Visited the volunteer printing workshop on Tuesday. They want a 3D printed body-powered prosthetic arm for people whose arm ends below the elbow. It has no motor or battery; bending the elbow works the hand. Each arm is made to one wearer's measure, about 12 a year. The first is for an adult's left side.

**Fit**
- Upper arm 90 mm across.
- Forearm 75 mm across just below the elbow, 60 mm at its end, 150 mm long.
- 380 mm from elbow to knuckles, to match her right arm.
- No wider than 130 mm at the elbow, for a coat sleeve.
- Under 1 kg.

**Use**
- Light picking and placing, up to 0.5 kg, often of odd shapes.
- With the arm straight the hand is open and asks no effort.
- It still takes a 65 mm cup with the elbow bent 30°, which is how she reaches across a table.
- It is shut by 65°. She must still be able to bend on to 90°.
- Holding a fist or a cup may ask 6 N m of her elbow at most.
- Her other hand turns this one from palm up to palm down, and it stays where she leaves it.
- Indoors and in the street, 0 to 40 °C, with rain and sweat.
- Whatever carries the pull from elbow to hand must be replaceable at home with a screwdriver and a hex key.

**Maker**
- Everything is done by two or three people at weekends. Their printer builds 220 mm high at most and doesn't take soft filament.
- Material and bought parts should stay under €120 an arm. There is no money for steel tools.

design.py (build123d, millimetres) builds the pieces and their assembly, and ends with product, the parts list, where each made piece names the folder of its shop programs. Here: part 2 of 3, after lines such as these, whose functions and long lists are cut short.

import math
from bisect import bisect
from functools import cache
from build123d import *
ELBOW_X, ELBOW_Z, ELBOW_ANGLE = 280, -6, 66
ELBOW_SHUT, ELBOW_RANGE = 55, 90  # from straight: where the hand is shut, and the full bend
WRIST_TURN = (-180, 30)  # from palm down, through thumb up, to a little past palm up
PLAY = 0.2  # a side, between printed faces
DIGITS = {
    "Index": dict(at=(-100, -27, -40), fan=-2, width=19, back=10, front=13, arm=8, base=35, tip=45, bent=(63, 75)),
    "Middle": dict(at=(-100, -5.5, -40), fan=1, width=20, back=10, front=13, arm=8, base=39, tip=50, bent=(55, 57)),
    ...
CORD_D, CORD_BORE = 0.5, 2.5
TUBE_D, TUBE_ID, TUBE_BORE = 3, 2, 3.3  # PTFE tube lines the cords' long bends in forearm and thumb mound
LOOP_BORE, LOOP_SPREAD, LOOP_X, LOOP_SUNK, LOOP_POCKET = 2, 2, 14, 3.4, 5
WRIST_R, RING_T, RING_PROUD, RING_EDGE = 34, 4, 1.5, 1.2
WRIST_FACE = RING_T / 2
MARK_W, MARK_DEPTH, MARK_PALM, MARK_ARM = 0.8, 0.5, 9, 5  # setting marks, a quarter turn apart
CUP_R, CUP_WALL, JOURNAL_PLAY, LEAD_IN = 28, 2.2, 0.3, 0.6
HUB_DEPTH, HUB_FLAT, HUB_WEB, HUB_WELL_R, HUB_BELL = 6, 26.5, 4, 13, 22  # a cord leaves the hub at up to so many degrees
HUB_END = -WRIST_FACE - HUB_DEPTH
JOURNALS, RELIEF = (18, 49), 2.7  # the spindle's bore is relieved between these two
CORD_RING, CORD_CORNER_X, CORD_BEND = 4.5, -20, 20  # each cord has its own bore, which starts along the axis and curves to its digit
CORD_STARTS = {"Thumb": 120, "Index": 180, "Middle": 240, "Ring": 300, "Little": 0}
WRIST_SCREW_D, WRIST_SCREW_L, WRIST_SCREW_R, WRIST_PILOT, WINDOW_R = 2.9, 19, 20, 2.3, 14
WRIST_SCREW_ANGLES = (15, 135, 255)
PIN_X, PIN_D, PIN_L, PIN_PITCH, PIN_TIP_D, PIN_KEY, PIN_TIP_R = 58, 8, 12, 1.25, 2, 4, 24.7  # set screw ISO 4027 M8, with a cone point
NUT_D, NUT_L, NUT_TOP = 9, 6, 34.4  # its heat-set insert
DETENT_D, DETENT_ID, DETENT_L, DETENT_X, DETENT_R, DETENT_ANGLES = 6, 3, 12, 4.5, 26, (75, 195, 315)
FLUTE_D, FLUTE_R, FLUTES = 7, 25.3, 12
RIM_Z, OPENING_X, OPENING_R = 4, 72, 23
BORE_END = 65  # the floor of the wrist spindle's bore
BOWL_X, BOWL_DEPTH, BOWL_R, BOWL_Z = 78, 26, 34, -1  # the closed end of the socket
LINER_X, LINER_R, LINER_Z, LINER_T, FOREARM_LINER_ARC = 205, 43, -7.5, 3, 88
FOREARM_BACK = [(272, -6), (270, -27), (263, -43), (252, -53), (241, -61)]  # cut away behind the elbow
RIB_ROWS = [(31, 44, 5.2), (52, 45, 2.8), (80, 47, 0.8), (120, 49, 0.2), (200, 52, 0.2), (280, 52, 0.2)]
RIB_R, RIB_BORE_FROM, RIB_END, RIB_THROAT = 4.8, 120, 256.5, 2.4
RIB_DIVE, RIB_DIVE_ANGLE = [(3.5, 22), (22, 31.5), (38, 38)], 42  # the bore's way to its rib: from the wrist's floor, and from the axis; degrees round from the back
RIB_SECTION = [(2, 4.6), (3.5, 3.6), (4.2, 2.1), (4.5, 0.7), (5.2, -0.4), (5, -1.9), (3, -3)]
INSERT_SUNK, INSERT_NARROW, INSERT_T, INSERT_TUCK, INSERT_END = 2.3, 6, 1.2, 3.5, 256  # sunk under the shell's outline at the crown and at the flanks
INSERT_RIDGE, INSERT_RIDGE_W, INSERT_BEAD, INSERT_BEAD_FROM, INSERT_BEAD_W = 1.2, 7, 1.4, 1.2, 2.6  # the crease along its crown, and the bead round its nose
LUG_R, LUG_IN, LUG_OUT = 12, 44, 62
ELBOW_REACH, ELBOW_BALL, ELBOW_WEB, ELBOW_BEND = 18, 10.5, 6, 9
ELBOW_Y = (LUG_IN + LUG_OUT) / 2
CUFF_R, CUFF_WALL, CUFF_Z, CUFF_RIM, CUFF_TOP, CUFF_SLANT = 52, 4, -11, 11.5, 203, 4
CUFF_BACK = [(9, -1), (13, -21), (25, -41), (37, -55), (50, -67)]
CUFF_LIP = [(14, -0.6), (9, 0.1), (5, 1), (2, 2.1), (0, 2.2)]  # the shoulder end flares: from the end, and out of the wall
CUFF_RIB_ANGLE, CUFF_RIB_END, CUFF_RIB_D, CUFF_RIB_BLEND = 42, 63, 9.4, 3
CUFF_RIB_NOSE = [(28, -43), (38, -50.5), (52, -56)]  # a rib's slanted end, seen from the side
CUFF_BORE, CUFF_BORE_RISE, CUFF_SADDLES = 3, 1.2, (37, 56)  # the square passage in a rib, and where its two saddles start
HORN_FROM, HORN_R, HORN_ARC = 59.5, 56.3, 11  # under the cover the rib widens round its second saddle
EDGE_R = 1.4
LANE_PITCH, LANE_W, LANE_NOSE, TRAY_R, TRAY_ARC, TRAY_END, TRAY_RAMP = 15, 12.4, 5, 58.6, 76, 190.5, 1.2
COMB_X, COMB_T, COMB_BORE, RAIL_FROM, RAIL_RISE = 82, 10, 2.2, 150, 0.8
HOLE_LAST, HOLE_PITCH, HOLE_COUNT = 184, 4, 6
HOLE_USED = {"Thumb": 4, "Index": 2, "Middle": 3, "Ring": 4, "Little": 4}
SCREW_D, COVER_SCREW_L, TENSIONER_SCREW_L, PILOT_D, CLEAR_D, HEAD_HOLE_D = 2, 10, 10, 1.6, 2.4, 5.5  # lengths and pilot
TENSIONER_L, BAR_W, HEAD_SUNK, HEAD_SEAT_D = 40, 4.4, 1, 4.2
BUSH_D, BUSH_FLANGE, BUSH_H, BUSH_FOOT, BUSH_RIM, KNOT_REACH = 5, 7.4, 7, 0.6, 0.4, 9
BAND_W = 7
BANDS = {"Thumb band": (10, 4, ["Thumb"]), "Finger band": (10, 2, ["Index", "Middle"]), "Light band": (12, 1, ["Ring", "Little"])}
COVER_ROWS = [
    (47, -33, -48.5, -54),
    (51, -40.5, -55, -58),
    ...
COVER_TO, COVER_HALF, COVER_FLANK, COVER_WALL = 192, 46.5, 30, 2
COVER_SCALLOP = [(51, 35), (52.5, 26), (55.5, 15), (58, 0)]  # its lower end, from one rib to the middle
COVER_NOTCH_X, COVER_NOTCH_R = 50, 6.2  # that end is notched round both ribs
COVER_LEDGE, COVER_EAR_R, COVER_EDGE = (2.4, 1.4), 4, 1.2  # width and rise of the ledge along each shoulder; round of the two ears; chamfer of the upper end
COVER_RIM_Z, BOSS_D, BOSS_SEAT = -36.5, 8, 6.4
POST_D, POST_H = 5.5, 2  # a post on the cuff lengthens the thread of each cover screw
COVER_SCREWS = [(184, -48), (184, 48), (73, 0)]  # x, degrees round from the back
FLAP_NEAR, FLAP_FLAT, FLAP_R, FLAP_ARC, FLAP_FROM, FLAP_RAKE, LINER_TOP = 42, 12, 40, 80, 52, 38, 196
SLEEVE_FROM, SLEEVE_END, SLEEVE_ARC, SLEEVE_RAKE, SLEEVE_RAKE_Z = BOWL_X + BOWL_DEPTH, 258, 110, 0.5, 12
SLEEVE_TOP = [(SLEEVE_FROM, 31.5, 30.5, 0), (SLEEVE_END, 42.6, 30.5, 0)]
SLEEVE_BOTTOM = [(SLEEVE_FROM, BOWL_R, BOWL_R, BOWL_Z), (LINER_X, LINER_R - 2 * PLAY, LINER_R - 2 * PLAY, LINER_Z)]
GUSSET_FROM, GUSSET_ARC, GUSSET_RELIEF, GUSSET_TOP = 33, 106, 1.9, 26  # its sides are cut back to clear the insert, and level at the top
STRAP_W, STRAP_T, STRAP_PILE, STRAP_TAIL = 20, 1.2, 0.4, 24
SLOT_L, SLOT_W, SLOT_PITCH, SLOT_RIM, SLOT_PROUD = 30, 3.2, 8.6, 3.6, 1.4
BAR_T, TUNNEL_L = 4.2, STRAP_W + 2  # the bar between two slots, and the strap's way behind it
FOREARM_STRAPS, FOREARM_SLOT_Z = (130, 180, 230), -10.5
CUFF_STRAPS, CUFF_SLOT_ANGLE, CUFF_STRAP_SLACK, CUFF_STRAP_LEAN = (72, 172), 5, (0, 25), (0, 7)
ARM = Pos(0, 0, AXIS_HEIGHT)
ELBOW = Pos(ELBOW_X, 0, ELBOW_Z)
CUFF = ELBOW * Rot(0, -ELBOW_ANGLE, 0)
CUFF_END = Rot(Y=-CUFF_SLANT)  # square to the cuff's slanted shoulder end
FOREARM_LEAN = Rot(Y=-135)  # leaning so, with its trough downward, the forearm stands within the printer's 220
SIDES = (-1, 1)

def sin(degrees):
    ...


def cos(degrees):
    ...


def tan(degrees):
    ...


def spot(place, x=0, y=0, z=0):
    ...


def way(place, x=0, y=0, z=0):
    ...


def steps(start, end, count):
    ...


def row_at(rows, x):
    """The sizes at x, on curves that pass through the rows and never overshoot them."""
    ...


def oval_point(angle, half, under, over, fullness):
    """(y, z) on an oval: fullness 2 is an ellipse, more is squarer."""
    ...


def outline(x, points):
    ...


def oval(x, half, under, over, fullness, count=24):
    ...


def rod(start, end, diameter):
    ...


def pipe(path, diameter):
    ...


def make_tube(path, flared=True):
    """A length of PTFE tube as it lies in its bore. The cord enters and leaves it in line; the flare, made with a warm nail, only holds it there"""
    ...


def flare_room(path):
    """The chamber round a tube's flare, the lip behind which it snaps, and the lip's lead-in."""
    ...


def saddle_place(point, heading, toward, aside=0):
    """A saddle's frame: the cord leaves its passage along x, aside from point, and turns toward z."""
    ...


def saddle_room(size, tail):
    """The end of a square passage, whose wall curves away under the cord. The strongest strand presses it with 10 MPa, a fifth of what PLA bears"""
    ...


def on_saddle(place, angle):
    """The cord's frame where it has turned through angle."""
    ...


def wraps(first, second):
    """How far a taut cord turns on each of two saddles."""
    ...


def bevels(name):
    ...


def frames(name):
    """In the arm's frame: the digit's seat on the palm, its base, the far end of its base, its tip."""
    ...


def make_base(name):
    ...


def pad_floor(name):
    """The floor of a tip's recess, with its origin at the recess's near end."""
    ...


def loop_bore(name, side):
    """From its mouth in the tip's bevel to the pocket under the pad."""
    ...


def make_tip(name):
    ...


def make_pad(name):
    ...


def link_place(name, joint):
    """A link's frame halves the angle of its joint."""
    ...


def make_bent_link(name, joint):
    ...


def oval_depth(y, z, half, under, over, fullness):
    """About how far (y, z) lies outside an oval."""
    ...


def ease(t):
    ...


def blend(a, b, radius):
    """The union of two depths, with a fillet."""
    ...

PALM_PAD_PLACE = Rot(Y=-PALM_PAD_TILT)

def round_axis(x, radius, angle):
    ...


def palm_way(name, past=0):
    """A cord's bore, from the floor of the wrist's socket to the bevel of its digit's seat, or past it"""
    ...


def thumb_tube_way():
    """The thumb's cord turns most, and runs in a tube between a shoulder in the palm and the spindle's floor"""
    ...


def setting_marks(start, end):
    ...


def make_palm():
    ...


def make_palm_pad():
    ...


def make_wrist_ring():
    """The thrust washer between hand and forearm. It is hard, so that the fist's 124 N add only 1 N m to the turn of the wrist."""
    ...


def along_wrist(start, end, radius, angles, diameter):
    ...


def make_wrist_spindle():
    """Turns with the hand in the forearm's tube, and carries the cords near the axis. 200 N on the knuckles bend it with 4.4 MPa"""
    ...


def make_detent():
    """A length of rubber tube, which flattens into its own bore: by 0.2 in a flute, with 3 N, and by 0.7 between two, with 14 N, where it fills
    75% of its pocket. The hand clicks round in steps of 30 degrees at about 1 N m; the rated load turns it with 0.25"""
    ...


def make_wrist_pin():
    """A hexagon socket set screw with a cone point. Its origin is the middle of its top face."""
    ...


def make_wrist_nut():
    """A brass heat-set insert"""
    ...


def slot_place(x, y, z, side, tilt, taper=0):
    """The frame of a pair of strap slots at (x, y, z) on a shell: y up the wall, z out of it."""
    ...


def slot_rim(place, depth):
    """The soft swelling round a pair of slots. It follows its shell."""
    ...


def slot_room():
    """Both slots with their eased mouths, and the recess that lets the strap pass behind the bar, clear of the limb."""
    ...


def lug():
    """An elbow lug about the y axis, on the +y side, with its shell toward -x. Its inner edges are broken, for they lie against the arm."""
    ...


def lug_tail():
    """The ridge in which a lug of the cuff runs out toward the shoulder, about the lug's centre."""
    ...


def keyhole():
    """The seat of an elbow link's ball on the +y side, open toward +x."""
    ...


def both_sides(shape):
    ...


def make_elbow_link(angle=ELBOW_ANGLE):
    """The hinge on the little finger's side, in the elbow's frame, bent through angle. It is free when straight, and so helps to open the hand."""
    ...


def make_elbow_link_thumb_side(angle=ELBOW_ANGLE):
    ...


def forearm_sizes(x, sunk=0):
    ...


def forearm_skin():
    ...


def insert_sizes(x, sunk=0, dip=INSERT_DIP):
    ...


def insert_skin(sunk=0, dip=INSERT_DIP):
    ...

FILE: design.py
def sizes_between(rows, x):
    """The sizes at x, on straight lines through two rows."""
    (x0, *first), (x1, *last) = rows
    return [a + (b - a) * (x - x0) / (x1 - x0) for a, b in zip(first, last)]


def socket_room():
    """The room for the limb: a cone, which a flat panel of foam can line, with a bowl toward the wrist."""
    stations = [(BOWL_X + BOWL_DEPTH * (1 - cos(a)), sin(a)) for a in steps(30, 90, 5)] + [(x, 1) for x in steps(SLEEVE_FROM, LINER_X + 1, 10)[1:]]
    sections = []
    for x, share in stations:
        radius, _, centre = sizes_between(SLEEVE_BOTTOM, x)
        sections.append(Pos(0, 0, centre) * oval(x, *[radius * share] * 3, 2))
    return Solid.make_loft(sections)


def rib_point(x, side, sunk=None):
    angle, depth = row_at(RIB_ROWS, x)
    y, z = oval_point(-angle, *forearm_sizes(x, depth if sunk is None else sunk))
    return Vector(x, side * y, z)


def rib(side):
    sections = []
    for x in steps(RIB_ROWS[0][0], ELBOW_X - 2, 20):
        centre = rib_point(x, side)
        half, under, _, fullness = forearm_sizes(x)
        out = Vector(0, side * (abs(centre.Y) / half) ** (fullness - 1) / half, -((abs(centre.Z) / under) ** (fullness - 1)) / under).normalized()
        across = out.cross(Vector(1, 0, 0))
        section = [(0, RIB_SECTION[-1][1]), *((-a, o) for a, o in RIB_SECTION[::-1]), (0, RIB_R), *RIB_SECTION]
        sections.append(outline(x, [(p.Y, p.Z) for p in (centre + across * a + out * o for a, o in section)]))
    first, *others = (Solid.make_loft(sections[k : k + 6]) for k in range(0, len(sections) - 1, 5))
    return first + others


@cache
def rib_way(side):
    """The cords' way from the floor of the spindle's bore, where it points at the hub, through the socket's end into a rib, and along it"""
    angle = side * RIB_DIVE_ANGLE - 90
    points = [round_axis(BORE_END + x, r, angle) for x, r in RIB_DIVE] + [rib_point(x, side, 0) for x in steps(RIB_BORE_FROM, RIB_END, 7)]
    return Edge.make_spline(points, [points[0] - round_axis(HUB_END + HUB_WEB, CORD_RING / 2, angle), (1, 0, 0)])


def forearm_saddle(side):
    """At a rib's elbow end. Its wall stands a little proud of the tube's, and is the tube's shoulder"""
    return saddle_place(rib_way(side) @ 1, (1, 0, 0), (0, 0, 1), TUBE_ID / 2 - CORD_D / 2 - 0.1)


def opening(grown=0):
    """The trough's opening, seen from the side."""
    with BuildPart() as cut:
        with BuildSketch(Plane.XZ) as side:
            with Locations((OPENING_X - grown, RIM_Z - grown)):
                Rectangle(ELBOW_X, 80, align=(Align.MIN, Align.MIN))
            fillet(side.vertices().group_by(Axis.X)[0].sort_by(Axis.Y)[0], OPENING_R + grown)
        extrude(amount=2 * LUG_OUT, both=True)
    return cut.part


def behind(points, toward):
    """All that lies beyond a curve in side view, toward +x or -x."""
    with BuildPart() as cut:
        with BuildSketch(Plane.XZ):
            with BuildLine():
                Spline(points)
                (x0, z0), (x1, z1) = points[0], points[-1]
                Polyline((x1, z1), (x1, z1 - 20), (x0 + 60 * toward, z1 - 20), (x0 + 60 * toward, z0), (x0, z0))
            make_face()
        extrude(amount=2 * LUG_OUT, both=True)
    return cut.part


def between(start, end):
    return Solid.make_box(end - start, 200, 200, Plane((start, -100, -100)))


def forearm_slots(x, side):
    """The frame of the slots at x, square to the shell."""

    def flank(x, z):
        half, under, _, fullness = forearm_sizes(x)
        return half * (1 - (abs(z) / under) ** fullness) ** (1 / fullness)

    z = FOREARM_SLOT_Z
    tilt = math.degrees(math.atan2(flank(x, z - 5) - flank(x, z + 5), 10))
    return slot_place(x, flank(x, z), z, side, tilt, (flank(x + 10, z) - flank(x - 10, z)) / 20)


def wrist_bore():
    """The spindle's two bearings, with a relief between them"""
    bore = CUP_R + JOURNAL_PLAY
    with BuildPart() as room:
        with BuildSketch():
            relief = [(JOURNALS[0], bore), (JOURNALS[0] + RELIEF, bore + RELIEF), (JOURNALS[1] - RELIEF, bore + RELIEF), (JOURNALS[1], bore)]
            Polygon((WRIST_FACE, 0), (WRIST_FACE, bore + LEAD_IN), (WRIST_FACE + LEAD_IN, bore), *relief, (BORE_END, bore), (BORE_END, 0), align=None)
        revolve(axis=Axis.X)
    return room.part


def forearm_shell():
    lug_place = ELBOW * Pos(-ELBOW_REACH, 0, 0)
    slots = [forearm_slots(x, side) for x in FOREARM_STRAPS for side in SIDES]
    with BuildPart() as shell:
        with BuildSketch(Plane.XZ) as side:
            with BuildLine():
                Spline(FOREARM_BACK)
                low = FOREARM_BACK[-1][1]
                Polyline(FOREARM_BACK[-1], (WRIST_FACE, low), (WRIST_FACE, -low), (OPENING_X, -low), (OPENING_X, RIM_Z), (ELBOW_X - ELBOW_REACH, RIM_Z), FOREARM_BACK[0])
            make_face()
            fillet(side.vertices().sort_by_distance((OPENING_X, RIM_Z))[0], OPENING_R)
            fillet([side.vertices().sort_by_distance(corner)[0] for corner in (FOREARM_BACK[0], (ELBOW_X - ELBOW_REACH, RIM_Z))], 8)
        extrude(amount=2 * LUG_OUT, both=True)
        add(forearm_skin(), mode=Mode.INTERSECT)
        fillet([edge for edge in shell.faces().sort_by(SortBy.AREA)[-1].edges() if abs(edge.center().Z - RIM_Z) < 0.1], EDGE_R)
        add(rod((LINER_X, 0, LINER_Z), (ELBOW_X, 0, LINER_Z), 2 * LINER_R), mode=Mode.SUBTRACT)
        trough = shell.faces().filter_by(GeomType.CYLINDER).sort_by(SortBy.AREA)[-1]
        fillet([edge for edge in trough.edges() if edge.center().X > LINER_X + 1], EDGE_R / 2)
        add([rib(side) - behind([(x - EDGE_R, z) for x, z in FOREARM_BACK], 1) for side in SIDES])
        add(both_sides(lug_place * lug()))
        add([slot_rim(place, lambda point: oval_depth(point.Y, point.Z, *forearm_sizes(point.X))) for place in slots])
        add(socket_room(), mode=Mode.SUBTRACT)
        add(insert_skin(-PLAY, dip=0) & opening(INSERT_TUCK), mode=Mode.SUBTRACT)  # the insert's nose rests in a rebate
        add([place * slot_room() for place in slots], mode=Mode.SUBTRACT)
        add(both_sides(lug_place * keyhole()), mode=Mode.SUBTRACT)
        for side in SIDES:
            for room in (pipe(rib_way(side), TUBE_BORE), flare_room(rib_way(side)), forearm_saddle(side) * saddle_room(RIB_THROAT, 0.5)):
                add(room, mode=Mode.SUBTRACT)
        add(wrist_bore(), mode=Mode.SUBTRACT)
        add(along_wrist(0, JOURNALS[0] + RELIEF, FLUTE_R, [DETENT_ANGLES[0] + k * 360 / FLUTES for k in range(FLUTES)], FLUTE_D), mode=Mode.SUBTRACT)
        add(rod((PIN_X, 0, 0), (PIN_X, 0, -2 * WRIST_R), NUT_D), mode=Mode.SUBTRACT)
        add(setting_marks(0, WRIST_FACE + MARK_ARM), mode=Mode.SUBTRACT)
        with BuildSketch(Plane.YZ.offset(BORE_END)):  # this window airs the socket
            Circle(WINDOW_R)
        extrude(amount=BOWL_X + BOWL_DEPTH - BORE_END, mode=Mode.SUBTRACT)
    return shell.part


def make_forearm():
    """One piece from the wrist ring to the elbow lugs, in the leaning frame in which it is printed."""
    with BuildPart() as forearm:
        add(FOREARM_LEAN.inverse() * forearm_shell())
    return forearm.part


def make_insert():
    """The lid of the trough, thin enough for the straps to wrap it onto the limb. It rocks on its nose and rides inside the walls."""
    crown = [Vector(x, 0, insert_sizes(x)[2]) for x in steps(OPENING_X + INSERT_BEAD_FROM + 1, INSERT_END + 4, 24)]
    with BuildPart() as lid:
        add(insert_skin())
        add(Solid.make_loft([Wire.make_ellipse(INSERT_RIDGE_W / 2, 2 * INSERT_RIDGE, Plane(point - Vector(0, 0, INSERT_RIDGE), x_dir=(0, 1, 0), z_dir=(1, 0, 0))) for point in crown]))
        band = opening(-INSERT_BEAD_FROM) - opening(-INSERT_BEAD_FROM - INSERT_BEAD_W)
        add(insert_skin(-INSERT_BEAD) & (band & between(OPENING_X, OPENING_X + OPENING_R)))
        add(insert_skin(INSERT_T), mode=Mode.SUBTRACT)
        add(opening(INSERT_TUCK - PLAY), mode=Mode.INTERSECT)
        add(between(0, INSERT_END), mode=Mode.INTERSECT)
        add(behind([(INSERT_END + 1, 20), (INSERT_END - 3, 11), (INSERT_END - 9, 4), (INSERT_END - 16, -1)], 1), mode=Mode.SUBTRACT)
        # Its end is scooped, and stays a foam's thickness clear of the upper arm at the elbow's full bend
        upper_arm = ELBOW * Rot(Y=-ELBOW_RANGE)
        add(rod(spot(upper_arm, 0, 0, CUFF_Z), spot(upper_arm, CUFF_TOP, 0, CUFF_Z), 2 * CUFF_LINER_R), mode=Mode.SUBTRACT)
    return lid.part


# ---------------------------------------------------------------- cuff
def on_cuff(x, angle, radius):
    """A frame on the cuff's back, angle round from its middle: x along the cuff, z outward."""
    return Pos(x, 0, CUFF_Z) * Rot(X=180 + angle) * Pos(0, 0, radius)


def cuff_slots(x, side):
    return slot_place(x, CUFF_R * cos(CUFF_SLOT_ANGLE), CUFF_Z + CUFF_R * sin(CUFF_SLOT_ANGLE), side, CUFF_SLOT_ANGLE)


# Which rib each cord takes: the thumb's side pulls half as hard again as the other, and the elbow's links are sized for it. The strongest bands have the lanes nearest their ribs
CORD_SIDES = {"Thumb": -1, "Index": -1, "Little": 1, "Ring": 1, "Middle": 1}
LANES = {name: (k - 2) * LANE_PITCH for k, name in enumerate(CORD_SIDES)}
LANE_CORD_R = CUFF_R + RAIL_RISE + BUSH_H / 2


def tensioner_place(name):
    """The frame of a tensioner's screw, on its rail."""
    return on_cuff(HOLE_LAST - HOLE_USED[name] * HOLE_PITCH, LANES[name], CUFF_R + RAIL_RISE)


def cuff_saddles(side):
    """Both ends of a rib's passage: toward the elbow, and under the cover, where the cords fan out"""
    ends = [spot(on_cuff(x, side * CUFF_RIB_ANGLE, CUFF_R + CUFF_BORE_RISE)) for x in CUFF_SADDLES]
    lanes, aside = spot(on_cuff(COMB_X, side * LANE_PITCH, LANE_CORD_R)), (CUFF_BORE - CORD_D) / 2
    return saddle_place(ends[0], (-1, 0, 0), (0, 0, 1), aside), saddle_place(ends[1], (1, 0, 0), lanes - ends[1], aside)


def comb_saddle(name):
    """At the end of a lane, turned toward its cord's rib"""
    root = spot(on_cuff(COMB_X + COMB_T - 1, LANES[name], LANE_CORD_R))
    return saddle_place(root, (-1, 0, 0), cuff_saddles(CORD_SIDES[name])[1].position - root)


def ribbed_outline(play=0):
    """The cuff's section with its two ribs, which run into the shell with fillets."""
    with BuildSketch(Plane.YZ) as section:
        with Locations(Location((0, CUFF_Z), 90)):
            Circle(CUFF_R - 0.1)
            with Locations(*(Rot(Z=side * CUFF_RIB_ANGLE) * Pos(-CUFF_R, 0) for side in SIDES)):
                Circle(CUFF_RIB_D / 2 + play)
        fillet(section.vertices().filter_by_position(Axis.Y, -99, CUFF_Z), CUFF_RIB_BLEND - play)
    return section.sketch


def lane():
    """The room of one tensioner, with a rail for its row of holes. It narrows toward the comb, which so prints without support"""
    start = COMB_X + COMB_T
    with BuildPart() as room:
        with BuildSketch():
            flank = [(start, LANE_NOSE / 2), (start + (LANE_W - LANE_NOSE) / 2, LANE_W / 2), (TRAY_END + 1, LANE_W / 2)]
            Polygon(*((x, -y) for x, y in flank), *flank[::-1], align=None)
        extrude(amount=2 * BUSH_H)
        with Locations((RAIL_FROM, 0, 0)):
            Box(TRAY_END, 2 * LANE_W, RAIL_RISE + 0.4, align=(Align.MIN, Align.CENTER, Align.MIN), mode=Mode.SUBTRACT)
    return room.part


def tray():
    """Five lanes side by side. Its end toward the shoulder is a ramp, so that it prints without support"""
    foot, high = CUFF_R - 1, TRAY_R - CUFF_R
    with BuildPart() as lanes:
        with BuildSketch():
            Polygon((COMB_X, foot), (TRAY_END + TRAY_RAMP, foot), (TRAY_END - TRAY_RAMP * high, TRAY_R), (COMB_X, TRAY_R), align=None)
        revolve(axis=Axis.X, revolution_arc=TRAY_ARC)
    with BuildPart() as rooms:
        add([on_cuff(0, angle, CUFF_R - 0.4) * lane() for angle in LANES.values()])
        with Locations(*(on_cuff(COVER_SCREWS[0][0], side * TRAY_ARC / 2, CUFF_R + RAIL_RISE - PLAY) for side in SIDES)):  # the cover's bosses pass here
            Cone(BOSS_D / 2, BOSS_D / 2 + high, high, align=(Align.CENTER, Align.CENTER, Align.MIN))
    return Pos(0, 0, CUFF_Z) * Rot(X=-90 - TRAY_ARC / 2) * lanes.part - rooms.part


def horn():
    """Widens a rib toward the lanes, round its second saddle; its end toward the shoulder is a ramp"""
    foot = CUFF_R - 1
    with BuildPart() as block:
        with BuildSketch():
            Polygon((HORN_FROM, foot), (CUFF_RIB_END + TRAY_RAMP * (HORN_R - foot), foot), (CUFF_RIB_END, HORN_R), (HORN_FROM, HORN_R), align=None)
        revolve(axis=Axis.X, revolution_arc=HORN_ARC + 3)
    return Pos(0, 0, CUFF_Z) * Rot(X=CUFF_RIB_ANGLE - HORN_ARC - 90) * block.part


def cuff_lip():
    """The flared rim round the cuff's slanted shoulder end."""
    end = CUFF_TOP + (CUFF_RIM - CUFF_Z) * tan(CUFF_SLANT)
    with BuildPart() as lip:
        add(Solid.make_loft([Wire.make_circle(CUFF_R + out, Plane(Pos(end - x, 0, CUFF_Z) * CUFF_END * Rot(Y=90) * Rot(Z=180))) for x, out in CUFF_LIP]))
        add(rod((0, 0, CUFF_Z), (2 * CUFF_TOP, 0, CUFF_Z), 2 * CUFF_R - CUFF_WALL), mode=Mode.SUBTRACT)
        with BuildSketch(Plane.XZ):
            with Locations((end, CUFF_RIM - EDGE_R - PLAY)):
                RectangleRounded(4 * CUFF_LIP[0][0], 2 * CUFF_R, EDGE_R, align=(Align.CENTER, Align.MAX))
        extrude(amount=2 * CUFF_R, both=True, mode=Mode.INTERSECT)
    return lip.part

def cuff_shell():
    lug_place = Pos(ELBOW_REACH, 0, 0)
    slots = [cuff_slots(x, side) for x in CUFF_STRAPS for side in SIDES]
    with BuildPart() as cuff:
        with BuildSketch(Plane.YZ):
            with Locations((0, CUFF_Z)):
                Circle(CUFF_R)
                Circle(CUFF_R - CUFF_WALL, mode=Mode.SUBTRACT)
        extrude(amount=CUFF_TOP + 20)
        with BuildSketch(Plane.XZ) as side:
            with BuildLine():
                Spline(CUFF_BACK)
                top = (CUFF_TOP + (CUFF_RIM - CUFF_BACK[-1][1]) * tan(CUFF_SLANT), CUFF_BACK[-1][1])
                Polyline(CUFF_BACK[-1], top, (CUFF_TOP, CUFF_RIM), (ELBOW_REACH + 1, CUFF_RIM), CUFF_BACK[0])
            make_face()
            fillet(side.vertices().group_by(Axis.Y)[-1].sort_by(Axis.X)[-1], 6)
            fillet([side.vertices().sort_by_distance(corner)[0] for corner in (CUFF_BACK[0], (ELBOW_REACH, CUFF_RIM))], 7)
        extrude(amount=2 * CUFF_R, both=True, mode=Mode.INTERSECT)
        fillet([edge for edge in cuff.edges().filter_by(Axis.X) if edge.center().Z > 0], EDGE_R)
        add(cuff_lip())
        ribs = extrude(ribbed_outline(), amount=CUFF_RIB_END, mode=Mode.PRIVATE) - rod((0, 0, CUFF_Z), (CUFF_TOP, 0, CUFF_Z), 2 * CUFF_R - 0.1)
        add(ribs - behind([(x + EDGE_R, z) for x, z in CUFF_BACK], -1) - behind(CUFF_RIB_NOSE, -1))
        add(both_sides(horn()))
        add(both_sides(lug_place * lug().mirror(Plane.YZ)))
        add(both_sides(lug_place * lug_tail()))
        add([slot_rim(place, lambda point: math.hypot(point.Y, point.Z - CUFF_Z) - CUFF_R) for place in slots])
        add(tray())
        with Locations(*(on_cuff(x, angle, CUFF_R + POST_H) for x, angle in COVER_SCREWS)):
            Cone(POST_D / 2 + 1.2 * POST_H + 1, POST_D / 2, POST_H + 0.8, align=(Align.CENTER, Align.CENTER, Align.MAX))
        holes = [(HOLE_LAST - k * HOLE_PITCH, angle) for angle in LANES.values() for k in range(HOLE_COUNT)]
        with Locations(*(on_cuff(x, angle, CUFF_R) for x, angle in holes + COVER_SCREWS)):
            Cylinder(PILOT_D / 2, 3 * CUFF_WALL, mode=Mode.SUBTRACT)
        for side in SIDES:
            for place, tail in zip(cuff_saddles(side), (CUFF_SADDLES[1] - CUFF_SADDLES[0] - 1, 2)):
                add(place * saddle_room(CUFF_BORE, tail), mode=Mode.SUBTRACT)
            # Where the passage widens under the cover it has no roof, which would print in the air
            add(cuff_saddles(side)[1] * Pos(0, -side * CUFF_BORE * 0.9, 0) * saddle_room(CUFF_BORE, 2) & between(HORN_FROM + 0.5, COMB_X), mode=Mode.SUBTRACT)
        # The little finger's cord cuts across the cuff's round on its way to the rib, and has a groove there
        fan = comb_saddle("Little"), cuff_saddles(CORD_SIDES["Little"])[1]
        add(rod(*(spot(on_saddle(place, wrap), 1, 0, -0.5) for place, wrap in zip(fan, wraps(*fan))), TUBE_ID), mode=Mode.SUBTRACT)
        add([comb_saddle(name) * saddle_room(COMB_BORE, 2) & between(COMB_X - 1, COMB_X + 2 * COMB_T) for name in LANES], mode=Mode.SUBTRACT)
        add([place * slot_room() for place in slots], mode=Mode.SUBTRACT)
        add(both_sides(lug_place * Rot(Y=180) * keyhole()), mode=Mode.SUBTRACT)
    return cuff.part


def make_cuff():
    """In the frame of its shoulder end, on which it is printed."""
    with BuildPart() as cuff:
        add(CUFF_END.inverse() * cuff_shell())
    return cuff.part


def cover_section(x, sunk):
    """Flat sides, a ledge along each shoulder, and the arch between them; or the room so far inside."""
    near = [row_at(COVER_ROWS, x + step) for step in (-1, 0, 1)]
    slopes = [(before - after) / 2 for before, after in zip(near[0], near[2])]
    shoulder, flank, crown = (z + sunk * math.hypot(lean, slope) for z, slope, lean in zip(near[1], slopes, (0.7, 1.2, 1)))
    half, top = COVER_HALF - sunk, CUFF_Z
    side = [Vector(x, half, top), Vector(x, half, shoulder), Vector(x, half - COVER_LEDGE[0], shoulder - COVER_LEDGE[1])]
    other = [Vector(x, -point.Y, point.Z) for point in side]
    arch = Edge.make_spline([side[-1], Vector(x, COVER_FLANK, flank), Vector(x, 0, crown), Vector(x, -COVER_FLANK, flank), other[-1]])
    corners = other[::-1] + side
    return Wire([arch, *(Edge.make_line(a, b) for a, b in zip(corners, corners[1:]))])


def cover_body(sunk):
    """A lid that is crowned across and along, and sweeps down to the cuff toward the elbow."""
    with BuildPart() as body:
        add(Solid.make_loft([cover_section(x, sunk) for x in steps(COVER_ROWS[0][0] + 1, COVER_ROWS[-1][0] - 1, 40)]))
        split(bisect_by=Plane(Pos(COVER_TO - sunk, 0, COVER_RIM_Z) * CUFF_END * Rot(Y=90)), keep=Keep.BOTTOM)
        if not sunk:
            chamfer(body.faces().sort_by(Axis.X)[-1].edges().sort_by(Axis.Z)[:-1], COVER_EDGE)
    return body.part


def cover_shell():
    """The lid of the tensioner bay."""
    screws = [on_cuff(x, angle, CUFF_R) for x, angle in COVER_SCREWS]
    with BuildPart() as cover:
        add(cover_body(0))
        add(cover_body(COVER_WALL) - [rod(spot(place, z=POST_H), spot(place, z=20), BOSS_D) for place in screws], mode=Mode.SUBTRACT)
        with BuildSketch(Plane.XZ) as side:
            with Locations((COVER_SCALLOP[0][0], COVER_RIM_Z)):
                Rectangle(CUFF_TOP, CUFF_R, align=(Align.MIN, Align.MAX))
            fillet(side.vertices().group_by(Axis.X)[0].sort_by(Axis.Y)[-1], COVER_EAR_R)
        extrude(amount=CUFF_R, both=True, mode=Mode.INTERSECT)
        with BuildSketch():
            with BuildLine():
                scallop = Spline(COVER_SCALLOP + [(x, -y) for x, y in COVER_SCALLOP[-2::-1]])
                Polyline(scallop @ 1, (0, 0), scallop @ 0)
            make_face()
        extrude(amount=-2 * CUFF_R, mode=Mode.SUBTRACT)
        add(rod((0, 0, CUFF_Z), (CUFF_TOP + 20, 0, CUFF_Z), 2 * CUFF_R), mode=Mode.SUBTRACT)
        with Locations(*(on_cuff(COVER_NOTCH_X, side * CUFF_RIB_ANGLE, CUFF_R) for side in SIDES)):
            Cylinder(COVER_NOTCH_R, 2 * CUFF_RIB_D, mode=Mode.SUBTRACT)
        with BuildSketch(Plane.YZ):  # it sits on the cuff's two ribs
            with Locations(*((side * CUFF_R * sin(CUFF_RIB_ANGLE), CUFF_Z - CUFF_R * cos(CUFF_RIB_ANGLE) + CUFF_RIB_D) for side in SIDES)):
                SlotCenterToCenter(2 * CUFF_RIB_D, CUFF_RIB_D + 2 * PLAY, rotation=90)
        extrude(amount=CUFF_RIB_END + 1, mode=Mode.SUBTRACT)
        extrude(ribbed_outline(PLAY), amount=CUFF_RIB_END + 1, mode=Mode.SUBTRACT)
        add([rod(spot(place, z=-1), spot(place, z=20), CLEAR_D) for place in screws], mode=Mode.SUBTRACT)
        add([rod(spot(place, z=BOSS_SEAT), spot(place, z=30), HEAD_HOLE_D) for place in screws], mode=Mode.SUBTRACT)
    return cover.part


def make_cover():
    """In the frame of its upper end, which is slanted like the cuff's, and on which it is printed."""
    with BuildPart() as cover:
        add(CUFF_END.inverse() * cover_shell())
    return cover.part


def make_bush():
    """The spool through which a cord is tied, so that the cord doesn't touch its band"""
    cone = (BUSH_FLANGE - BUSH_D) / 2
    with BuildPart() as bush:
        with BuildSketch(Plane.XZ):
            waist = [(BUSH_FLANGE / 2, BUSH_FOOT), (BUSH_D / 2, BUSH_FOOT), (BUSH_D / 2, BUSH_H - BUSH_RIM - cone), (BUSH_FLANGE / 2, BUSH_H - BUSH_RIM)]
            bore = [(CLEAR_D / 2 + PLAY, BUSH_H), (CLEAR_D / 2, BUSH_H - PLAY), (CLEAR_D / 2, PLAY), (CLEAR_D / 2 + PLAY, 0)]
            Polygon((BUSH_FLANGE / 2, 0), *waist, (BUSH_FLANGE / 2, BUSH_H), *bore, align=None)
        revolve(axis=Axis.Z)
    return bush.part


def make_tensioner():
    """A post, screwed into the lane, with a bar that holds the cord's spool off against the stretched band. The cord so moves its digit
    without lag, and lifts the spool only once the digit presses with the band's full pull"""
    foot, nose, top = BUSH_FLANGE / 2 + PLAY - TENSIONER_L, 0.7 * BUSH_D / 2 - TENSIONER_L, BUSH_H - BUSH_RIM - (BUSH_FLANGE - BUSH_D) / 2 - PLAY
    with BuildPart() as tensioner:
        with BuildSketch(Plane.XZ):
            Polygon((foot, 0), (-CLEAR_D / 2 - 2 * PLAY, 0), (-CLEAR_D / 2 - 2 * PLAY, top), (nose, top), (nose, foot - nose), align=None)
        extrude(amount=BAR_W / 2, both=True)
        add(make_bush())
        with Locations((-TENSIONER_L, 0, 0)):
            Cylinder(BUSH_D / 2, 2 * BUSH_H, mode=Mode.SUBTRACT)
        with Locations((0, 0, BUSH_H)):
            Cylinder(HEAD_SEAT_D / 2, 2 * HEAD_SUNK, mode=Mode.SUBTRACT)
    return tensioner.part


def make_band(bore, wall):
    """A ring of latex as it sits on its tensioner, stretched to about 2.5 times its length and so much the thinner"""
    stretch = (2 * TENSIONER_L + math.pi * (BUSH_D + 0.7 * wall)) / (math.pi * (bore + wall))
    with BuildPart() as band:
        with BuildSketch(Plane.XY.offset((BUSH_FOOT + BUSH_H - BUSH_RIM - (BUSH_FLANGE - BUSH_D) / 2) / 2)):
            with Locations((-TENSIONER_L / 2, 0)):
                SlotCenterToCenter(TENSIONER_L, BUSH_D + 2 * wall / math.sqrt(stretch))
                SlotCenterToCenter(TENSIONER_L, BUSH_D, mode=Mode.SUBTRACT)
        extrude(amount=BAND_W / 2 / math.sqrt(stretch), both=True)
    return band.part


def make_screw(diameter, length):
    """A cross-head self-tapping screw."""
    head, high = 1.9 * diameter, 0.83 * diameter
    with BuildPart() as screw:
        with BuildSketch(Plane.XZ):
            point = [(0, -length), (0.1 * diameter, -length), (diameter / 2, 0.8 * diameter - length), (diameter / 2, 0)]
            Polygon(*point, (head / 2, 0), (head / 2, 0.55 * high), (0.34 * head, high), (0, high), align=None)
        revolve(axis=Axis.Z)
        with BuildSketch(Plane.XY.offset(high)):
            Rectangle(diameter, diameter / 4)
            Rectangle(diameter / 4, diameter)
        extrude(amount=-high / 2, mode=Mode.SUBTRACT)
    return screw.part


# ---------------------------------------------------------------- liners
# Five rolled panels of foam are sewn into a sleeve that goes right round the limb, runs out past the insert's end, and tethers the
# insert on the little finger's side. The gusset joins the forearm's panel to the cuff's, and folds and stretches as the arm moves
CUFF_LINER_R = CUFF_R - CUFF_WALL
GUSSET_START = Pos(ELBOW_X - GUSSET_FROM, 0, LINER_Z) * Rot(Y=-ELBOW_ANGLE / 2)
GUSSET_L = (spot(CUFF.inverse() * GUSSET_START).Z - (CUFF_Z - CUFF_LINER_R + LINER_R)) / sin(ELBOW_ANGLE / 2)
GUSSET_END = spot(CUFF.inverse() * GUSSET_START, GUSSET_L)
MITRE = tan(ELBOW_ANGLE / 4)


def gusset_ends(z):
    level = (GUSSET_TOP - LINER_Z - z * cos(ELBOW_ANGLE / 2)) / sin(ELBOW_ANGLE / 2)
    return -blend(-z * MITRE, -(z + 4) * GUSSET_RELIEF, 10), blend(GUSSET_L - z * MITRE, level, 10)


def cuff_liner_ends(z):
    """Its lower end follows the gusset, and is raked back above the cuff's rim."""
    level = (GUSSET_TOP - ELBOW_Z - z * cos(ELBOW_ANGLE)) / sin(ELBOW_ANGLE)
    rim = (GUSSET_TOP - ELBOW_Z - CUFF_RIM * cos(ELBOW_ANGLE)) / sin(ELBOW_ANGLE)
    along_gusset = blend(GUSSET_END.X + (z - GUSSET_END.Z) * MITRE, level + 2, 4)
    return -blend(-along_gusset, -blend(rim + (z - CUFF_RIM) * tan(FLAP_RAKE), FLAP_FROM, 8), 10), LINER_TOP


def liner_plan(name):
    """A panel's way round the limb, as its starting angle from the back and its (radius, angle) or (None, length) parts; then x of both ends by z."""
    if name == "Forearm liner":
        return LINER_Z, -FOREARM_LINER_ARC, [(LINER_R, 2 * FOREARM_LINER_ARC)], lambda z: (LINER_X + PLAY, ELBOW_X - GUSSET_FROM - (z - LINER_Z) * MITRE)
    if name == "Gusset":
        return 0, -GUSSET_ARC, [(LINER_R, 2 * GUSSET_ARC)], gusset_ends
    rim = 90 + math.degrees(math.asin((CUFF_RIM - CUFF_Z) / CUFF_LINER_R))
    return CUFF_Z, -90 - FLAP_NEAR, [(CUFF_LINER_R, 90 + FLAP_NEAR + rim), (None, FLAP_FLAT), (FLAP_R, FLAP_ARC)], cuff_liner_ends


def liner_stations(name):
    """For each part of a panel, lines across it: how far round, middle of the foam, way out of it, x from and x to."""
    centre, angle, parts, ends = liner_plan(name)
    point, run, out = Vector(0, 0, centre) + Vector(0, sin(angle), -cos(angle)) * (parts[0][0] - LINER_T / 2), 0, []
    for radius, size in parts:
        lines = []
        for s in steps(0, size, math.ceil(size / 3)):
            normal = Vector(0, sin(angle + s), -cos(angle + s)) if radius else Vector(0, sin(angle), -cos(angle))
            if radius:
                middle, length = point + (normal - Vector(0, sin(angle), -cos(angle))) * (radius - LINER_T / 2), math.radians(s) * (radius - LINER_T / 2)
            else:
                middle, length = point + Vector(0, cos(angle), sin(angle)) * s, s
            lines.append((run + length, middle, normal, *ends(middle.Z)))
        point, run, angle = middle, run + length, angle + (size if radius else 0)
        out.append(lines)
    return out


def make_liner(name):
    with BuildPart() as liner:
        for lines in liner_stations(name):
            corners = [(0, -1), (0, 1), (1, 1), (1, -1)]
            add(Solid.make_loft([Wire.make_polygon([middle + normal * (side * LINER_T / 2) + Vector(ends[end], 0, 0) for end, side in corners]) for _, middle, normal, *ends in lines]))
    return liner.part


def sleeve_arc(name):
    return SLEEVE_ARC if name == "Insert liner" else FOREARM_LINER_ARC


def sleeve_line(name, angle):
    """The straight line in the middle of a tapered panel where it faces angle round from its centre: both ends, and the way out of the foam."""
    rows, up = (SLEEVE_TOP, 1) if name == "Insert liner" else (SLEEVE_BOTTOM, -1)
    ends = []
    for x, half, high, centre in rows:
        a, b = half - LINER_T / 2, high - LINER_T / 2
        reach = math.hypot(a * sin(angle), b * cos(angle))
        ends.append(Vector(x, a * a * sin(angle) / reach, centre + up * b * b * cos(angle) / reach))
    along = ends[1] - ends[0]
    if up > 0:  # its rear corners are raked, to clear the gusset
        ends[1] += along * (blend(0, (ends[1].Z - SLEEVE_RAKE_Z) * SLEEVE_RAKE, 4) / along.X)
    return *ends, along.cross(Vector(0, cos(angle), -up * sin(angle))).normalized() * up


def make_sleeve(name):
    lines = [sleeve_line(name, angle) for angle in steps(-sleeve_arc(name), sleeve_arc(name), 44)]
    corners = [(0, -1), (0, 1), (1, 1), (1, -1)]
    with BuildPart() as panel:
        add(Solid.make_loft([Wire.make_polygon([ends[end] + normal * (side * LINER_T / 2) for end, side in corners]) for *ends, normal in lines]))
    return panel.part


# ---------------------------------------------------------------- straps
def strap_path(slots, x, offset, top, fullness, leaves, tail):
    """The middle of the tape, as (y, z), at offset from x."""
    layer, wide, deep = STRAP_T + STRAP_PILE, (SLOT_PITCH - SLOT_W + STRAP_T) / 2, (BAR_T + STRAP_T) / 2

    def at_slots(side, up, out):
        place = slots(x, side)
        point = spot(place, 0, up, out)
        point += way(place, 1) * ((x + offset - point.X) / way(place, 1).X)
        return Vector(point.Y, point.Z)

    def round_bar(side):
        """Into the upper slot, back round the bar, and from the lower slot up over itself."""
        turn = [(up, out - BAR_T / 2) for up, out in (oval_point(a, wide, deep, deep, 4) for a in steps(340, 120, 11))]
        points = [(wide + 3.4, 0.3), (wide + 1.7, -0.35), (wide + 0.5, -1.3), *turn, (2, 1.5), (wide + 2.6, layer + 0.2)]
        return [at_slots(side, up, out) for up, out in points]

    def arch(angle, lift):
        foot = at_slots(1, SLOT_PITCH / 2 + SLOT_W / 2 + SLOT_RIM, STRAP_T / 2)
        return Vector(0, foot.Y) + Vector(oval_point(angle, foot.X + lift, 1, top + STRAP_T / 2 - foot.Y + lift, fullness))

    under = [arch(angle, layer * ease(1 - angle / 40)) for angle in range(5, 180, 10)]
    over = [arch(angle, layer) for angle in range(175, leaves - 1, -10)]
    heading = (arch(leaves - 10, layer + 1) - over[-1]).normalized()
    return round_bar(1) + under + round_bar(-1) + over + [over[-1] + heading * s for s in steps(0, tail, 4)[1:]]


def make_strap(slots, x, *shape, lean=0):
    """Hook-and-loop tape. It is sewn round the bar on one side, runs over the limb, round the other bar and back onto itself."""
    rims, across, foot = [], Vector(cos(lean), 0, -sin(lean)), slots(x, 1).position.Z
    for offset in (-STRAP_W / 2, STRAP_W / 2):
        points = [Vector(x + offset + (p.Y - foot) * tan(lean), p.X, p.Y) for p in strap_path(slots, x, offset, *shape)]
        chords = [b - a for a, b in zip(points, points[1:])]
        ways = [(a / a.length**2 + b / b.length**2).normalized() for a, b in zip(chords[:1] + chords, chords + chords[-1:])]
        faces = [[p + w.cross(across * (side * STRAP_T / 2)) for p, w in zip(points, ways)] for side in SIDES]
        edges = [Edge.make_spline(face[k : k + 4], [ways[k], ways[min(k + 3, len(chords))]], scale=False) for face in faces for k in range(0, len(chords), 3)]
        rims.append(Wire([*edges, *(Edge.make_line(faces[0][end], faces[1][end]) for end in (0, -1))]))
    with BuildPart() as strap:
        add(Solid.make_loft(rims, ruled=True))
    return strap.part


def make_forearm_strap(k):
    x = FOREARM_STRAPS[k]
    return make_strap(forearm_slots, x, insert_sizes(x)[2] + INSERT_RIDGE, 2, 105, STRAP_TAIL)


def make_cuff_strap(k):
    top = max(middle.Z for lines in liner_stations("Cuff liner") for _, middle, *_ in lines) + LINER_T / 2
    return make_strap(cuff_slots, CUFF_STRAPS[k], top + CUFF_STRAP_SLACK[k], (1.8, 1.7)[k], 105, STRAP_TAIL, lean=CUFF_STRAP_LEAN[k])


# ---------------------------------------------------------------- cords
def cord_run(name, leg):
    """One of the two strands of a digit's cord, from its spool to the fingertip, as (body, point, direction). Where it spans a joint it has no direction of its own."""
    d, side, (seat, base, _, tip) = DIGITS[name], CORD_SIDES[name], frames(name)
    turn = 120 * list(DIGITS).index(name) + 30 * leg
    bundle, beside = Vector(0, cos(turn), sin(turn)) * 0.55, leg * 0.35
    run = []

    def straight(body, start, end, short=0):
        along = (end - start).normalized()
        run.extend((body, point, along) for point in (start + along * short, end - along * short))

    def through(body, path, aside, count, backward=True):
        shares = steps(1, 0, count) if backward else steps(0, 1, count)
        run.extend((body, path @ s + aside, (path % s) * (-1 if backward else 1)) for s in shares)

    def over(bodies, saddles, aside):
        """Out of one passage round its saddle, across the open, and round the next saddle in."""
        for body, place, wrap, sign in zip(bodies, saddles, wraps(*saddles), (1, -1)):
            for angle in steps(0, wrap, 2)[::sign]:
                here = on_saddle(place, angle)
                run.append((body, spot(here, 0, sign * aside, -0.1), None if angle and bodies[0] != bodies[1] else way(here, sign)))

    spool = CUFF * tensioner_place(name) * Pos(-TENSIONER_L, 0, BUSH_H / 2)
    straight("cuff", *(spot(spool, x, 0, leg * (BUSH_H + CORD_D + PLAY) / 2) for x in (-CLEAR_D / 2, -BUSH_D - PLAY)))
    run.append(("cuff", spot(spool, -KNOT_REACH, beside), way(spool, -1)))
    to_elbow, to_lanes = (CUFF * place for place in cuff_saddles(side))
    over(("cuff", "cuff"), (CUFF * comb_saddle(name), to_lanes), beside)
    over(("cuff", "forearm"), (to_elbow, forearm_saddle(side)), bundle.Y)
    through("forearm", rib_way(side).trim(0, 0.96), bundle, 14)
    run.append(("hand", round_axis(HUB_END + HUB_WEB, CORD_RING, CORD_STARTS[name]) + round_axis(0, beside, CORD_STARTS[name] + 90), None))
    through("hand", palm_way(name, -1), round_axis(0, beside, CORD_STARTS[name] + 90), 8, backward=False)
    (_, near), (far, _) = bevels(name)
    straight(f"{name} base".lower(), spot(base, d["arm"] * tan(near), beside, d["arm"]), spot(base, d["base"] - d["arm"] * tan(far), beside, d["arm"]), 1.5)
    straight(f"{name} tip".lower(), *(spot(tip, *point) for point in loop_bore(name, leg)), 0.5)
    return run


def cord(name):
    """Doubled: out to the fingertip, round the web under its pad, and back to the knot."""
    out, back = cord_run(name, -1), cord_run(name, 1)
    loop = (out[-1][0], spot(frames(name)[3], LOOP_X + LOOP_SPREAD, 0, loop_bore(name, 1)[1].Z - 0.5), way(frames(name)[3], 0, 1))
    through = [*out, loop, *((body, point, along and -along) for body, point, along in back[::-1])]
    return {"d": CORD_D, "finish": "dark grey plastic", "through": [[body, world(point), *([rounded(along)] if along else [])] for body, point, along in through]}


def rounded(vector):
    return [round(value, 3) for value in vector]


def world(point):
    return rounded(spot(ARM, *point))


if __name__ == "__main__":
    base_of, tip_of = ({name: ARM * frames(name)[k] for name in DIGITS} for k in (1, 3))
    knuckle_of, middle_of = ({name: ARM * frames(name)[k] for name in DIGITS} for k in (0, 2))
    root_link_of, tip_link_of = ({name: ARM * link_place(name, k) for name in DIGITS} for k in (0, 1))
    pad_of = {name: tip_of[name] * pad_floor(name) for name in DIGITS}
    tensioner_of = {name: ARM * CUFF * tensioner_place(name) for name in DIGITS}
    tensioner, bush, tensioner_screw, detent = make_tensioner(), make_bush(), make_screw(SCREW_D, TENSIONER_SCREW_L), make_detent()
    bands = {name: [tensioner_of[digit] * make_band(bore, wall) for digit in digits] for name, (bore, wall, digits) in BANDS.items()}
    cover_screw, wrist_screw = make_screw(SCREW_D, COVER_SCREW_L), make_screw(WRIST_SCREW_D, WRIST_SCREW_L)
    assembly = Compound(children=[
        ARM * CUFF * CUFF_END * make_cuff(),  # Cuff-1
        ARM * CUFF * CUFF_END * make_cover(),  # Tensioner cover-1
        *[ARM * CUFF * on_cuff(x, angle, CUFF_R + BOSS_SEAT) * cover_screw for x, angle in COVER_SCREWS],  # Cover screw
        *[place * tensioner for place in tensioner_of.values()],  # Tensioner
        *[place * Pos(-TENSIONER_L, 0, 0) * bush for place in tensioner_of.values()],  # Tensioner bush
        *[place * Pos(0, 0, BUSH_H - HEAD_SUNK) * tensioner_screw for place in tensioner_of.values()],  # Tensioner screw
        *bands["Thumb band"],  # Thumb band
        *bands["Finger band"],  # Finger band
        *bands["Light band"],  # Light band
        ARM * CUFF * make_liner("Cuff liner"),  # Cuff liner-1
        ARM * CUFF * make_cuff_strap(0),  # Lower cuff strap-1
        ARM * CUFF * make_cuff_strap(1),  # Upper cuff strap-1
        ARM * ELBOW * make_elbow_link(),  # Inner elbow link-1
        ARM * ELBOW * make_elbow_link_thumb_side(),  # Outer elbow link-1
        ARM * GUSSET_START * make_liner("Gusset"),  # Gusset-1
        ARM * FOREARM_LEAN * make_forearm(),  # Forearm-1
        ARM * make_tube(rib_way(1)),  # Inner cord tube-1
        ARM * make_tube(rib_way(-1)),  # Outer cord tube-1
        ARM * make_liner("Forearm liner"),  # Forearm liner-1
        ARM * make_sleeve("Socket liner"),  # Socket liner-1
        ARM * make_sleeve("Insert liner"),  # Insert liner-1
        ARM * make_insert(),  # Forearm insert-1
        ARM * make_forearm_strap(0),  # Front forearm strap-1
        ARM * make_forearm_strap(1),  # Middle forearm strap-1
        ARM * make_forearm_strap(2),  # Rear forearm strap-1
        ARM * Pos(PIN_X, 0, -NUT_TOP) * Rot(X=180) * make_wrist_nut(),  # Wrist pin nut-1
        ARM * Pos(PIN_X, 0, -PIN_TIP_R - PIN_L) * Rot(X=180) * make_wrist_pin(),  # Wrist pin-1
        ARM * make_wrist_ring(),  # Wrist ring-1
        ARM * make_wrist_spindle(),  # Wrist spindle-1
        *[ARM * Pos(round_axis(DETENT_X, DETENT_R, angle)) * Rot(Y=90) * detent for angle in DETENT_ANGLES],  # Wrist detent
        *[ARM * Pos(round_axis(-WRIST_FACE, WRIST_SCREW_R, angle)) * Rot(Y=90) * wrist_screw for angle in WRIST_SCREW_ANGLES],  # Wrist screw
        ARM * make_palm(),  # Palm-1
        ARM * make_tube(thumb_tube_way(), flared=False),  # Thumb cord tube-1
        ARM * PALM_PAD_PLACE * make_palm_pad(),  # Palm pad-1
        root_link_of["Index"] * make_bent_link("Index", 0),  # Index root link-1
        base_of["Index"] * make_base("Index"),  # Index base-1
        tip_link_of["Index"] * make_bent_link("Index", 1),  # Index tip link-1
        tip_of["Index"] * make_tip("Index"),  # Index tip-1
        pad_of["Index"] * make_pad("Index"),  # Index pad-1
        root_link_of["Middle"] * make_bent_link("Middle", 0),  # Middle root link-1
        base_of["Middle"] * make_base("Middle"),  # Middle base-1
        tip_link_of["Middle"] * make_bent_link("Middle", 1),  # Middle tip link-1
        tip_of["Middle"] * make_tip("Middle"),  # Middle tip-1
        pad_of["Middle"] * make_pad("Middle"),  # Middle pad-1
        root_link_of["Ring"] * make_bent_link("Ring", 0),  # Ring root link-1
        base_of["Ring"] * make_base("Ring"),  # Ring base-1
        tip_link_of["Ring"] * make_bent_link("Ring", 1),  # Ring tip link-1
        tip_of["Ring"] * make_tip("Ring"),  # Ring tip-1
        pad_of["Ring"] * make_pad("Ring"),  # Ring pad-1
        root_link_of["Little"] * make_bent_link("Little", 0),  # Little root link-1
        base_of["Little"] * make_base("Little"),  # Little base-1
        tip_link_of["Little"] * make_bent_link("Little", 1),  # Little tip link-1
        tip_of["Little"] * make_tip("Little"),  # Little tip-1
        pad_of["Little"] * make_pad("Little"),  # Little pad-1
        root_link_of["Thumb"] * make_bent_link("Thumb", 0),  # Thumb root link-1
        base_of["Thumb"] * make_base("Thumb"),  # Thumb base-1
        tip_link_of["Thumb"] * make_bent_link("Thumb", 1),  # Thumb tip link-1
        tip_of["Thumb"] * make_tip("Thumb"),  # Thumb tip-1
        pad_of["Thumb"] * make_pad("Thumb"),  # Thumb pad-1
    ])

    GOLD, BLACK, SLATE = "#dba036 plastic", "#1c1c1e plastic", "#33363c plastic"
    STRAPS = {"Front forearm strap": 265, "Middle forearm strap": 275, "Rear forearm strap": 280, "Lower cuff strap": 295, "Upper cuff strap": 345}
    ELBOW_LINKS, DIGIT_LINKS = ["Inner elbow link", "Outer elbow link"], [f"{name} {joint} link" for name in DIGITS for joint in ("root", "tip")]
    TUBES = {"Inner cord tube": rib_way(1), "Outer cord tube": rib_way(-1), "Thumb cord tube": thumb_tube_way()}
    DETENTS, WRIST_SCREWS = ([f"Wrist {piece}-{k}" for k in (1, 2, 3)] for piece in ("detent", "screw"))
    BAND_OF = {digit: f"{name}-{k}" for name, (_, _, digits) in BANDS.items() for k, digit in enumerate(digits, 1)}

    def made(names, material, finish, **words):
        return {name: {"folder": name.lower().replace(" ", "_"), "material": material, "finish": finish, **words} for name in names}

    def put(copy, place=ARM, towards=(0, 0, 1), travel=40):
        return {"put": [copy] if isinstance(copy, str) else copy, "from": rounded(way(place, *towards)), "travel": travel}

    def threaded(copy):
        return {"put": [copy], "in_place": "threaded"}

    def tensioner_steps(k, name):
        """The spool is set on the bar's end, the band is stretched over it and the post, and the whole is screwed into its lane."""
        place = tensioner_of[name]
        steps = [{"put": [f"Tensioner-{k}"]}, put(f"Tensioner bush-{k}", place, (-1, 0, 0), 10), {"put": [BAND_OF[name]], "in_place": "opened"}]
        return [{"group": f"tensioner {k}", "steps": steps}, put(f"@tensioner {k}", place), put(f"Tensioner screw-{k}", place)]

    def digit_joint(name, k):
        place, bent = (knuckle_of, middle_of)[k][name], DIGITS[name]["bent"][k]
        return {
            "name": f"{name} {('root', 'tip')[k]} joint".lower(), "type": "hinge",
            "on": ("hand", f"{name} base".lower())[k], "moves": f"{name} {('base', 'tip')[k]}".lower(),
            "at": rounded(place.position), "axis": rounded(way(place, 0, -1)), "range": [-bent, sum(bevels(name)[k]) - bent],
            "flexes": f"{name} {('root', 'tip')[k]} link-1",
        }

    def digit_steps(name, side, travel):
        """Links and segments slide together from one flank."""
        return [put(f"{name} {part}-1", knuckle_of[name], (0, side, 0), travel) for part in ("root link", "base", "tip link", "tip")]

    product = {
        "name": "Elbow-driven printed prosthetic arm",
        "yearly": 12,

        "pieces": {
            **made(["Cuff", "Forearm", "Wrist spindle", "Palm", *(f"{name} {part}" for name in DIGITS for part in ("base", "tip"))], "PLA", GOLD),
            **made(["Tensioner cover"], "PLA", SLATE),
            # Such arms have their soft pieces printed in TPU, which this printer doesn't take. Links and palm pad are moulded by hand in hot-cure
            # polyurethane rubber, in printed resin moulds that are kept; the tensioners carry latex bands; ring and insert are PETG
            **made(["Forearm insert", "Wrist ring", "Tensioner", "Tensioner bush"], "PETG", BLACK),
            **made(ELBOW_LINKS + DIGIT_LINKS, "rubber", BLACK),
            **{name: {"bought": f"latex tube {bore + 2 * wall} x {bore}, {BAND_W} long, 40 Shore A", "material": "rubber NR", "finish": "#c9a15a rubber"} for name, (bore, wall, _) in BANDS.items()},
            **made(["Palm pad"], "rubber", SLATE),
            **made([f"{name} pad" for name in DIGITS], "silicone", "black rubber"),
            **made(["Cuff liner", "Gusset", "Forearm liner", "Socket liner", "Insert liner"], "foam", "black foam"),
            **{name: {"bought": f"PTFE tube {TUBE_D} x {TUBE_ID}, {round(path.length)} long", "material": "PTFE", "finish": BLACK, "flexible": True} for name, path in TUBES.items()},
            "Wrist detent": {"bought": f"rubber tube {DETENT_D} x {DETENT_ID}, {DETENT_L} long, 70 Shore A", "material": "rubber NBR", "finish": "black rubber"},
            "Wrist pin": {
                "bought": f"set screw ISO 4027 M{PIN_D} x {PIN_L}, with a locking patch", "material": "brass C360", "finish": "brass",
                "threads": [{"male": True, "d": PIN_D, "pitch": PIN_PITCH, "from": [0, 0, 0], "to": [0, 0, (PIN_D - PIN_TIP_D) / 2 - PIN_L]}],
            },
            "Wrist pin nut": {"bought": f"INSERT M{PIN_D}x{NUT_L}"},
            **{name: {"bought": f"hook-and-loop tape {STRAP_W} x {length}", "material": "fabric", "finish": "black fabric", "grams": 4} for name, length in STRAPS.items()},
            "Cover screw": {"bought": f"TAPPING {SCREW_D}x{COVER_SCREW_L}"},
            "Tensioner screw": {"bought": f"TAPPING {SCREW_D}x{TENSIONER_SCREW_L}"},
            "Wrist screw": {"bought": f"TAPPING {WRIST_SCREW_D}x{WRIST_SCREW_L}"},
        },
        "bodies": {
            "cuff": ["Cuff-1"],
            "forearm": [f"{name}-1" for name in (
                "Forearm", "Inner cord tube", "Outer cord tube", "Forearm liner", "Socket liner", "Insert liner", "Gusset", "Forearm insert",
                "Front forearm strap", "Middle forearm strap", "Rear forearm strap", "Wrist pin", "Wrist pin nut", "Outer elbow link",
            )],
            "elbow link": ["Inner elbow link-1"],
            "hand": ["Palm-1", "Palm pad-1", "Thumb cord tube-1", "Wrist ring-1", "Wrist spindle-1", *DETENTS, *WRIST_SCREWS, *(f"{name} root link-1" for name in DIGITS)],
            **{f"{name} base".lower(): [f"{name} base-1", f"{name} tip link-1"] for name in DIGITS},
            **{f"{name} tip".lower(): [f"{name} tip-1", f"{name} pad-1"] for name in DIGITS},
        },
        "joins": [
            ["Wrist pin nut-1", "Forearm-1", "press"], ["Palm pad-1", "Palm-1", "glue"],
            ["Cuff liner-1", "Cuff-1", "glue"], ["Forearm liner-1", "Forearm-1", "glue"], ["Socket liner-1", "Forearm-1", "glue"], ["Insert liner-1", "Forearm insert-1", "glue"],
            ["Gusset-1", "Forearm liner-1", "sew"], ["Socket liner-1", "Forearm liner-1", "sew"], ["Insert liner-1", "Socket liner-1", "sew"],
            *([copy, "Wrist spindle-1", "snap"] for copy in DETENTS),
            *([BAND_OF[name], f"{piece}-{k}", "snap"] for k, name in enumerate(DIGITS, 1) for piece in ("Tensioner", "Tensioner bush")),
            # A strap is sewn to itself round a bar of its shell, not to the shell
            *([f"{name}-1", "Cuff-1" if "cuff" in name else "Forearm-1", "sew"] for name in STRAPS),
            ["Inner elbow link-1", "Cuff-1", "snap"], *([f"{name}-1", "Forearm-1", "snap"] for name in ELBOW_LINKS),
            *([f"{name} root link-1", seat, "snap"] for name in DIGITS for seat in ("Palm-1", f"{name} base-1")),
            *([f"{name} tip link-1", f"{name} {part}-1", "snap"] for name in DIGITS for part in ("base", "tip")),
            *([f"{name} pad-1", f"{name} tip-1", "snap"] for name in DIGITS),
        ],
        "joints": [
            {"name": "elbow squeeze", "type": "hinge", "on": "cuff", "moves": "elbow link", "at": world(ELBOW.position), "axis": [0, 1, 0], "range": [ELBOW_SHUT - ELBOW_ANGLE, ELBOW_RANGE - ELBOW_ANGLE], "flexes": "Inner elbow link-1", "holds_by": "hand"},
            {"name": "elbow", "type": "hinge", "on": "elbow link", "moves": "forearm", "at": world(ELBOW.position), "axis": [0, 1, 0], "range": [-ELBOW_SHUT, 0], "after": {"elbow squeeze": ELBOW_SHUT - ELBOW_ANGLE}, "flexes": "Inner elbow link-1", "holds_by": "hand"},
            {"name": "wrist", "type": "hinge", "on": "forearm", "moves": "hand", "at": world((0, 0, 0)), "axis": [1, 0, 0], "range": list(WRIST_TURN), "holds_by": ["Wrist detent-1", "Forearm-1"]},
            *(digit_joint(name, k) for name in DIGITS for k in (0, 1)),
        ],
        # The elbow has no stop of its own: its links come to rest when it is straight, and the wearer's elbow ends its travel both ways
        "stops": [{"joint": "wrist", "at": end, "between": ["Wrist spindle-1", "Wrist pin-1"]} for end in WRIST_TURN],
        "bends": [[copy, "Forearm-1"] for copy in DETENTS],  # the lands between the flutes flatten each rubber tube
        "slings": [["Gusset-1", "forearm", "cuff"]],  # sewn to the liners of both
        "springs": [
            {"copy": f"{name}-1", "from": ["forearm", world(spot(ELBOW, -ELBOW_REACH, side * ELBOW_Y))], "to": ["cuff", world(spot(CUFF, ELBOW_REACH, side * ELBOW_Y))]}
            for name, side in zip(ELBOW_LINKS, (1, -1))
        ],
        # The elbow draws 20 mm of each cord at 30 degrees, 33 at 55, 37 at 66 and 44.5 at 90. The first 8 to 16 mm are slack and a digit takes
        # 14 to 26, so the hand is still open for a cup at 30 degrees and shut at 55. A lane lets its spool lift by 30 and more, so a digit may be stopped open.
        # A stopped digit has its band's whole pull at once: 52 N on the thumb, 30 on index and middle, 13 on the other two, and 1.1 times that at 66 degrees.
        # Of it 0.5 to 0.6 arrives (friction 0.06 in PTFE, 0.15 on PLA), on levers of 8 to 11 mm. Less the links' return, the thumb's pad presses with about
        # 6.2 N, as do index and middle together: silicone pads (0.8) hold 9.9 N, twice the rated load.
        # The straight arm asks nothing of the wearer, and its hand is open. The elbow's links ask 1.9 N m at 66 degrees; with the cords that is 2.7
        # as the empty hand shuts, 5.2 in the fist and perhaps 5.8 round a cup. An elbow link takes 108 N in the fist and 170 with every digit
        # stopped open at 90 degrees; it sways at about 320, and at 219 once it has crept.
        "couples": [
            {"follows": digit_joint(name, k)["name"], "drive": "elbow", "ratio": DIGITS[name]["bent"][k] / ELBOW_SHUT, "cable": True}
            for name in DIGITS for k in (0, 1)
        ],
        # No electrics. Five braided cords, good for 400 N, each doubled and knotted through its spool; the knots aren't drawn
        "cables": [cord(name) for name in DIGITS],
        "drives": [],  # the wearer's elbow is the only power
        "tools": [{"on": "Palm-1", "at": world((-75, 0, 10)), "payload_kg": 0.5}],
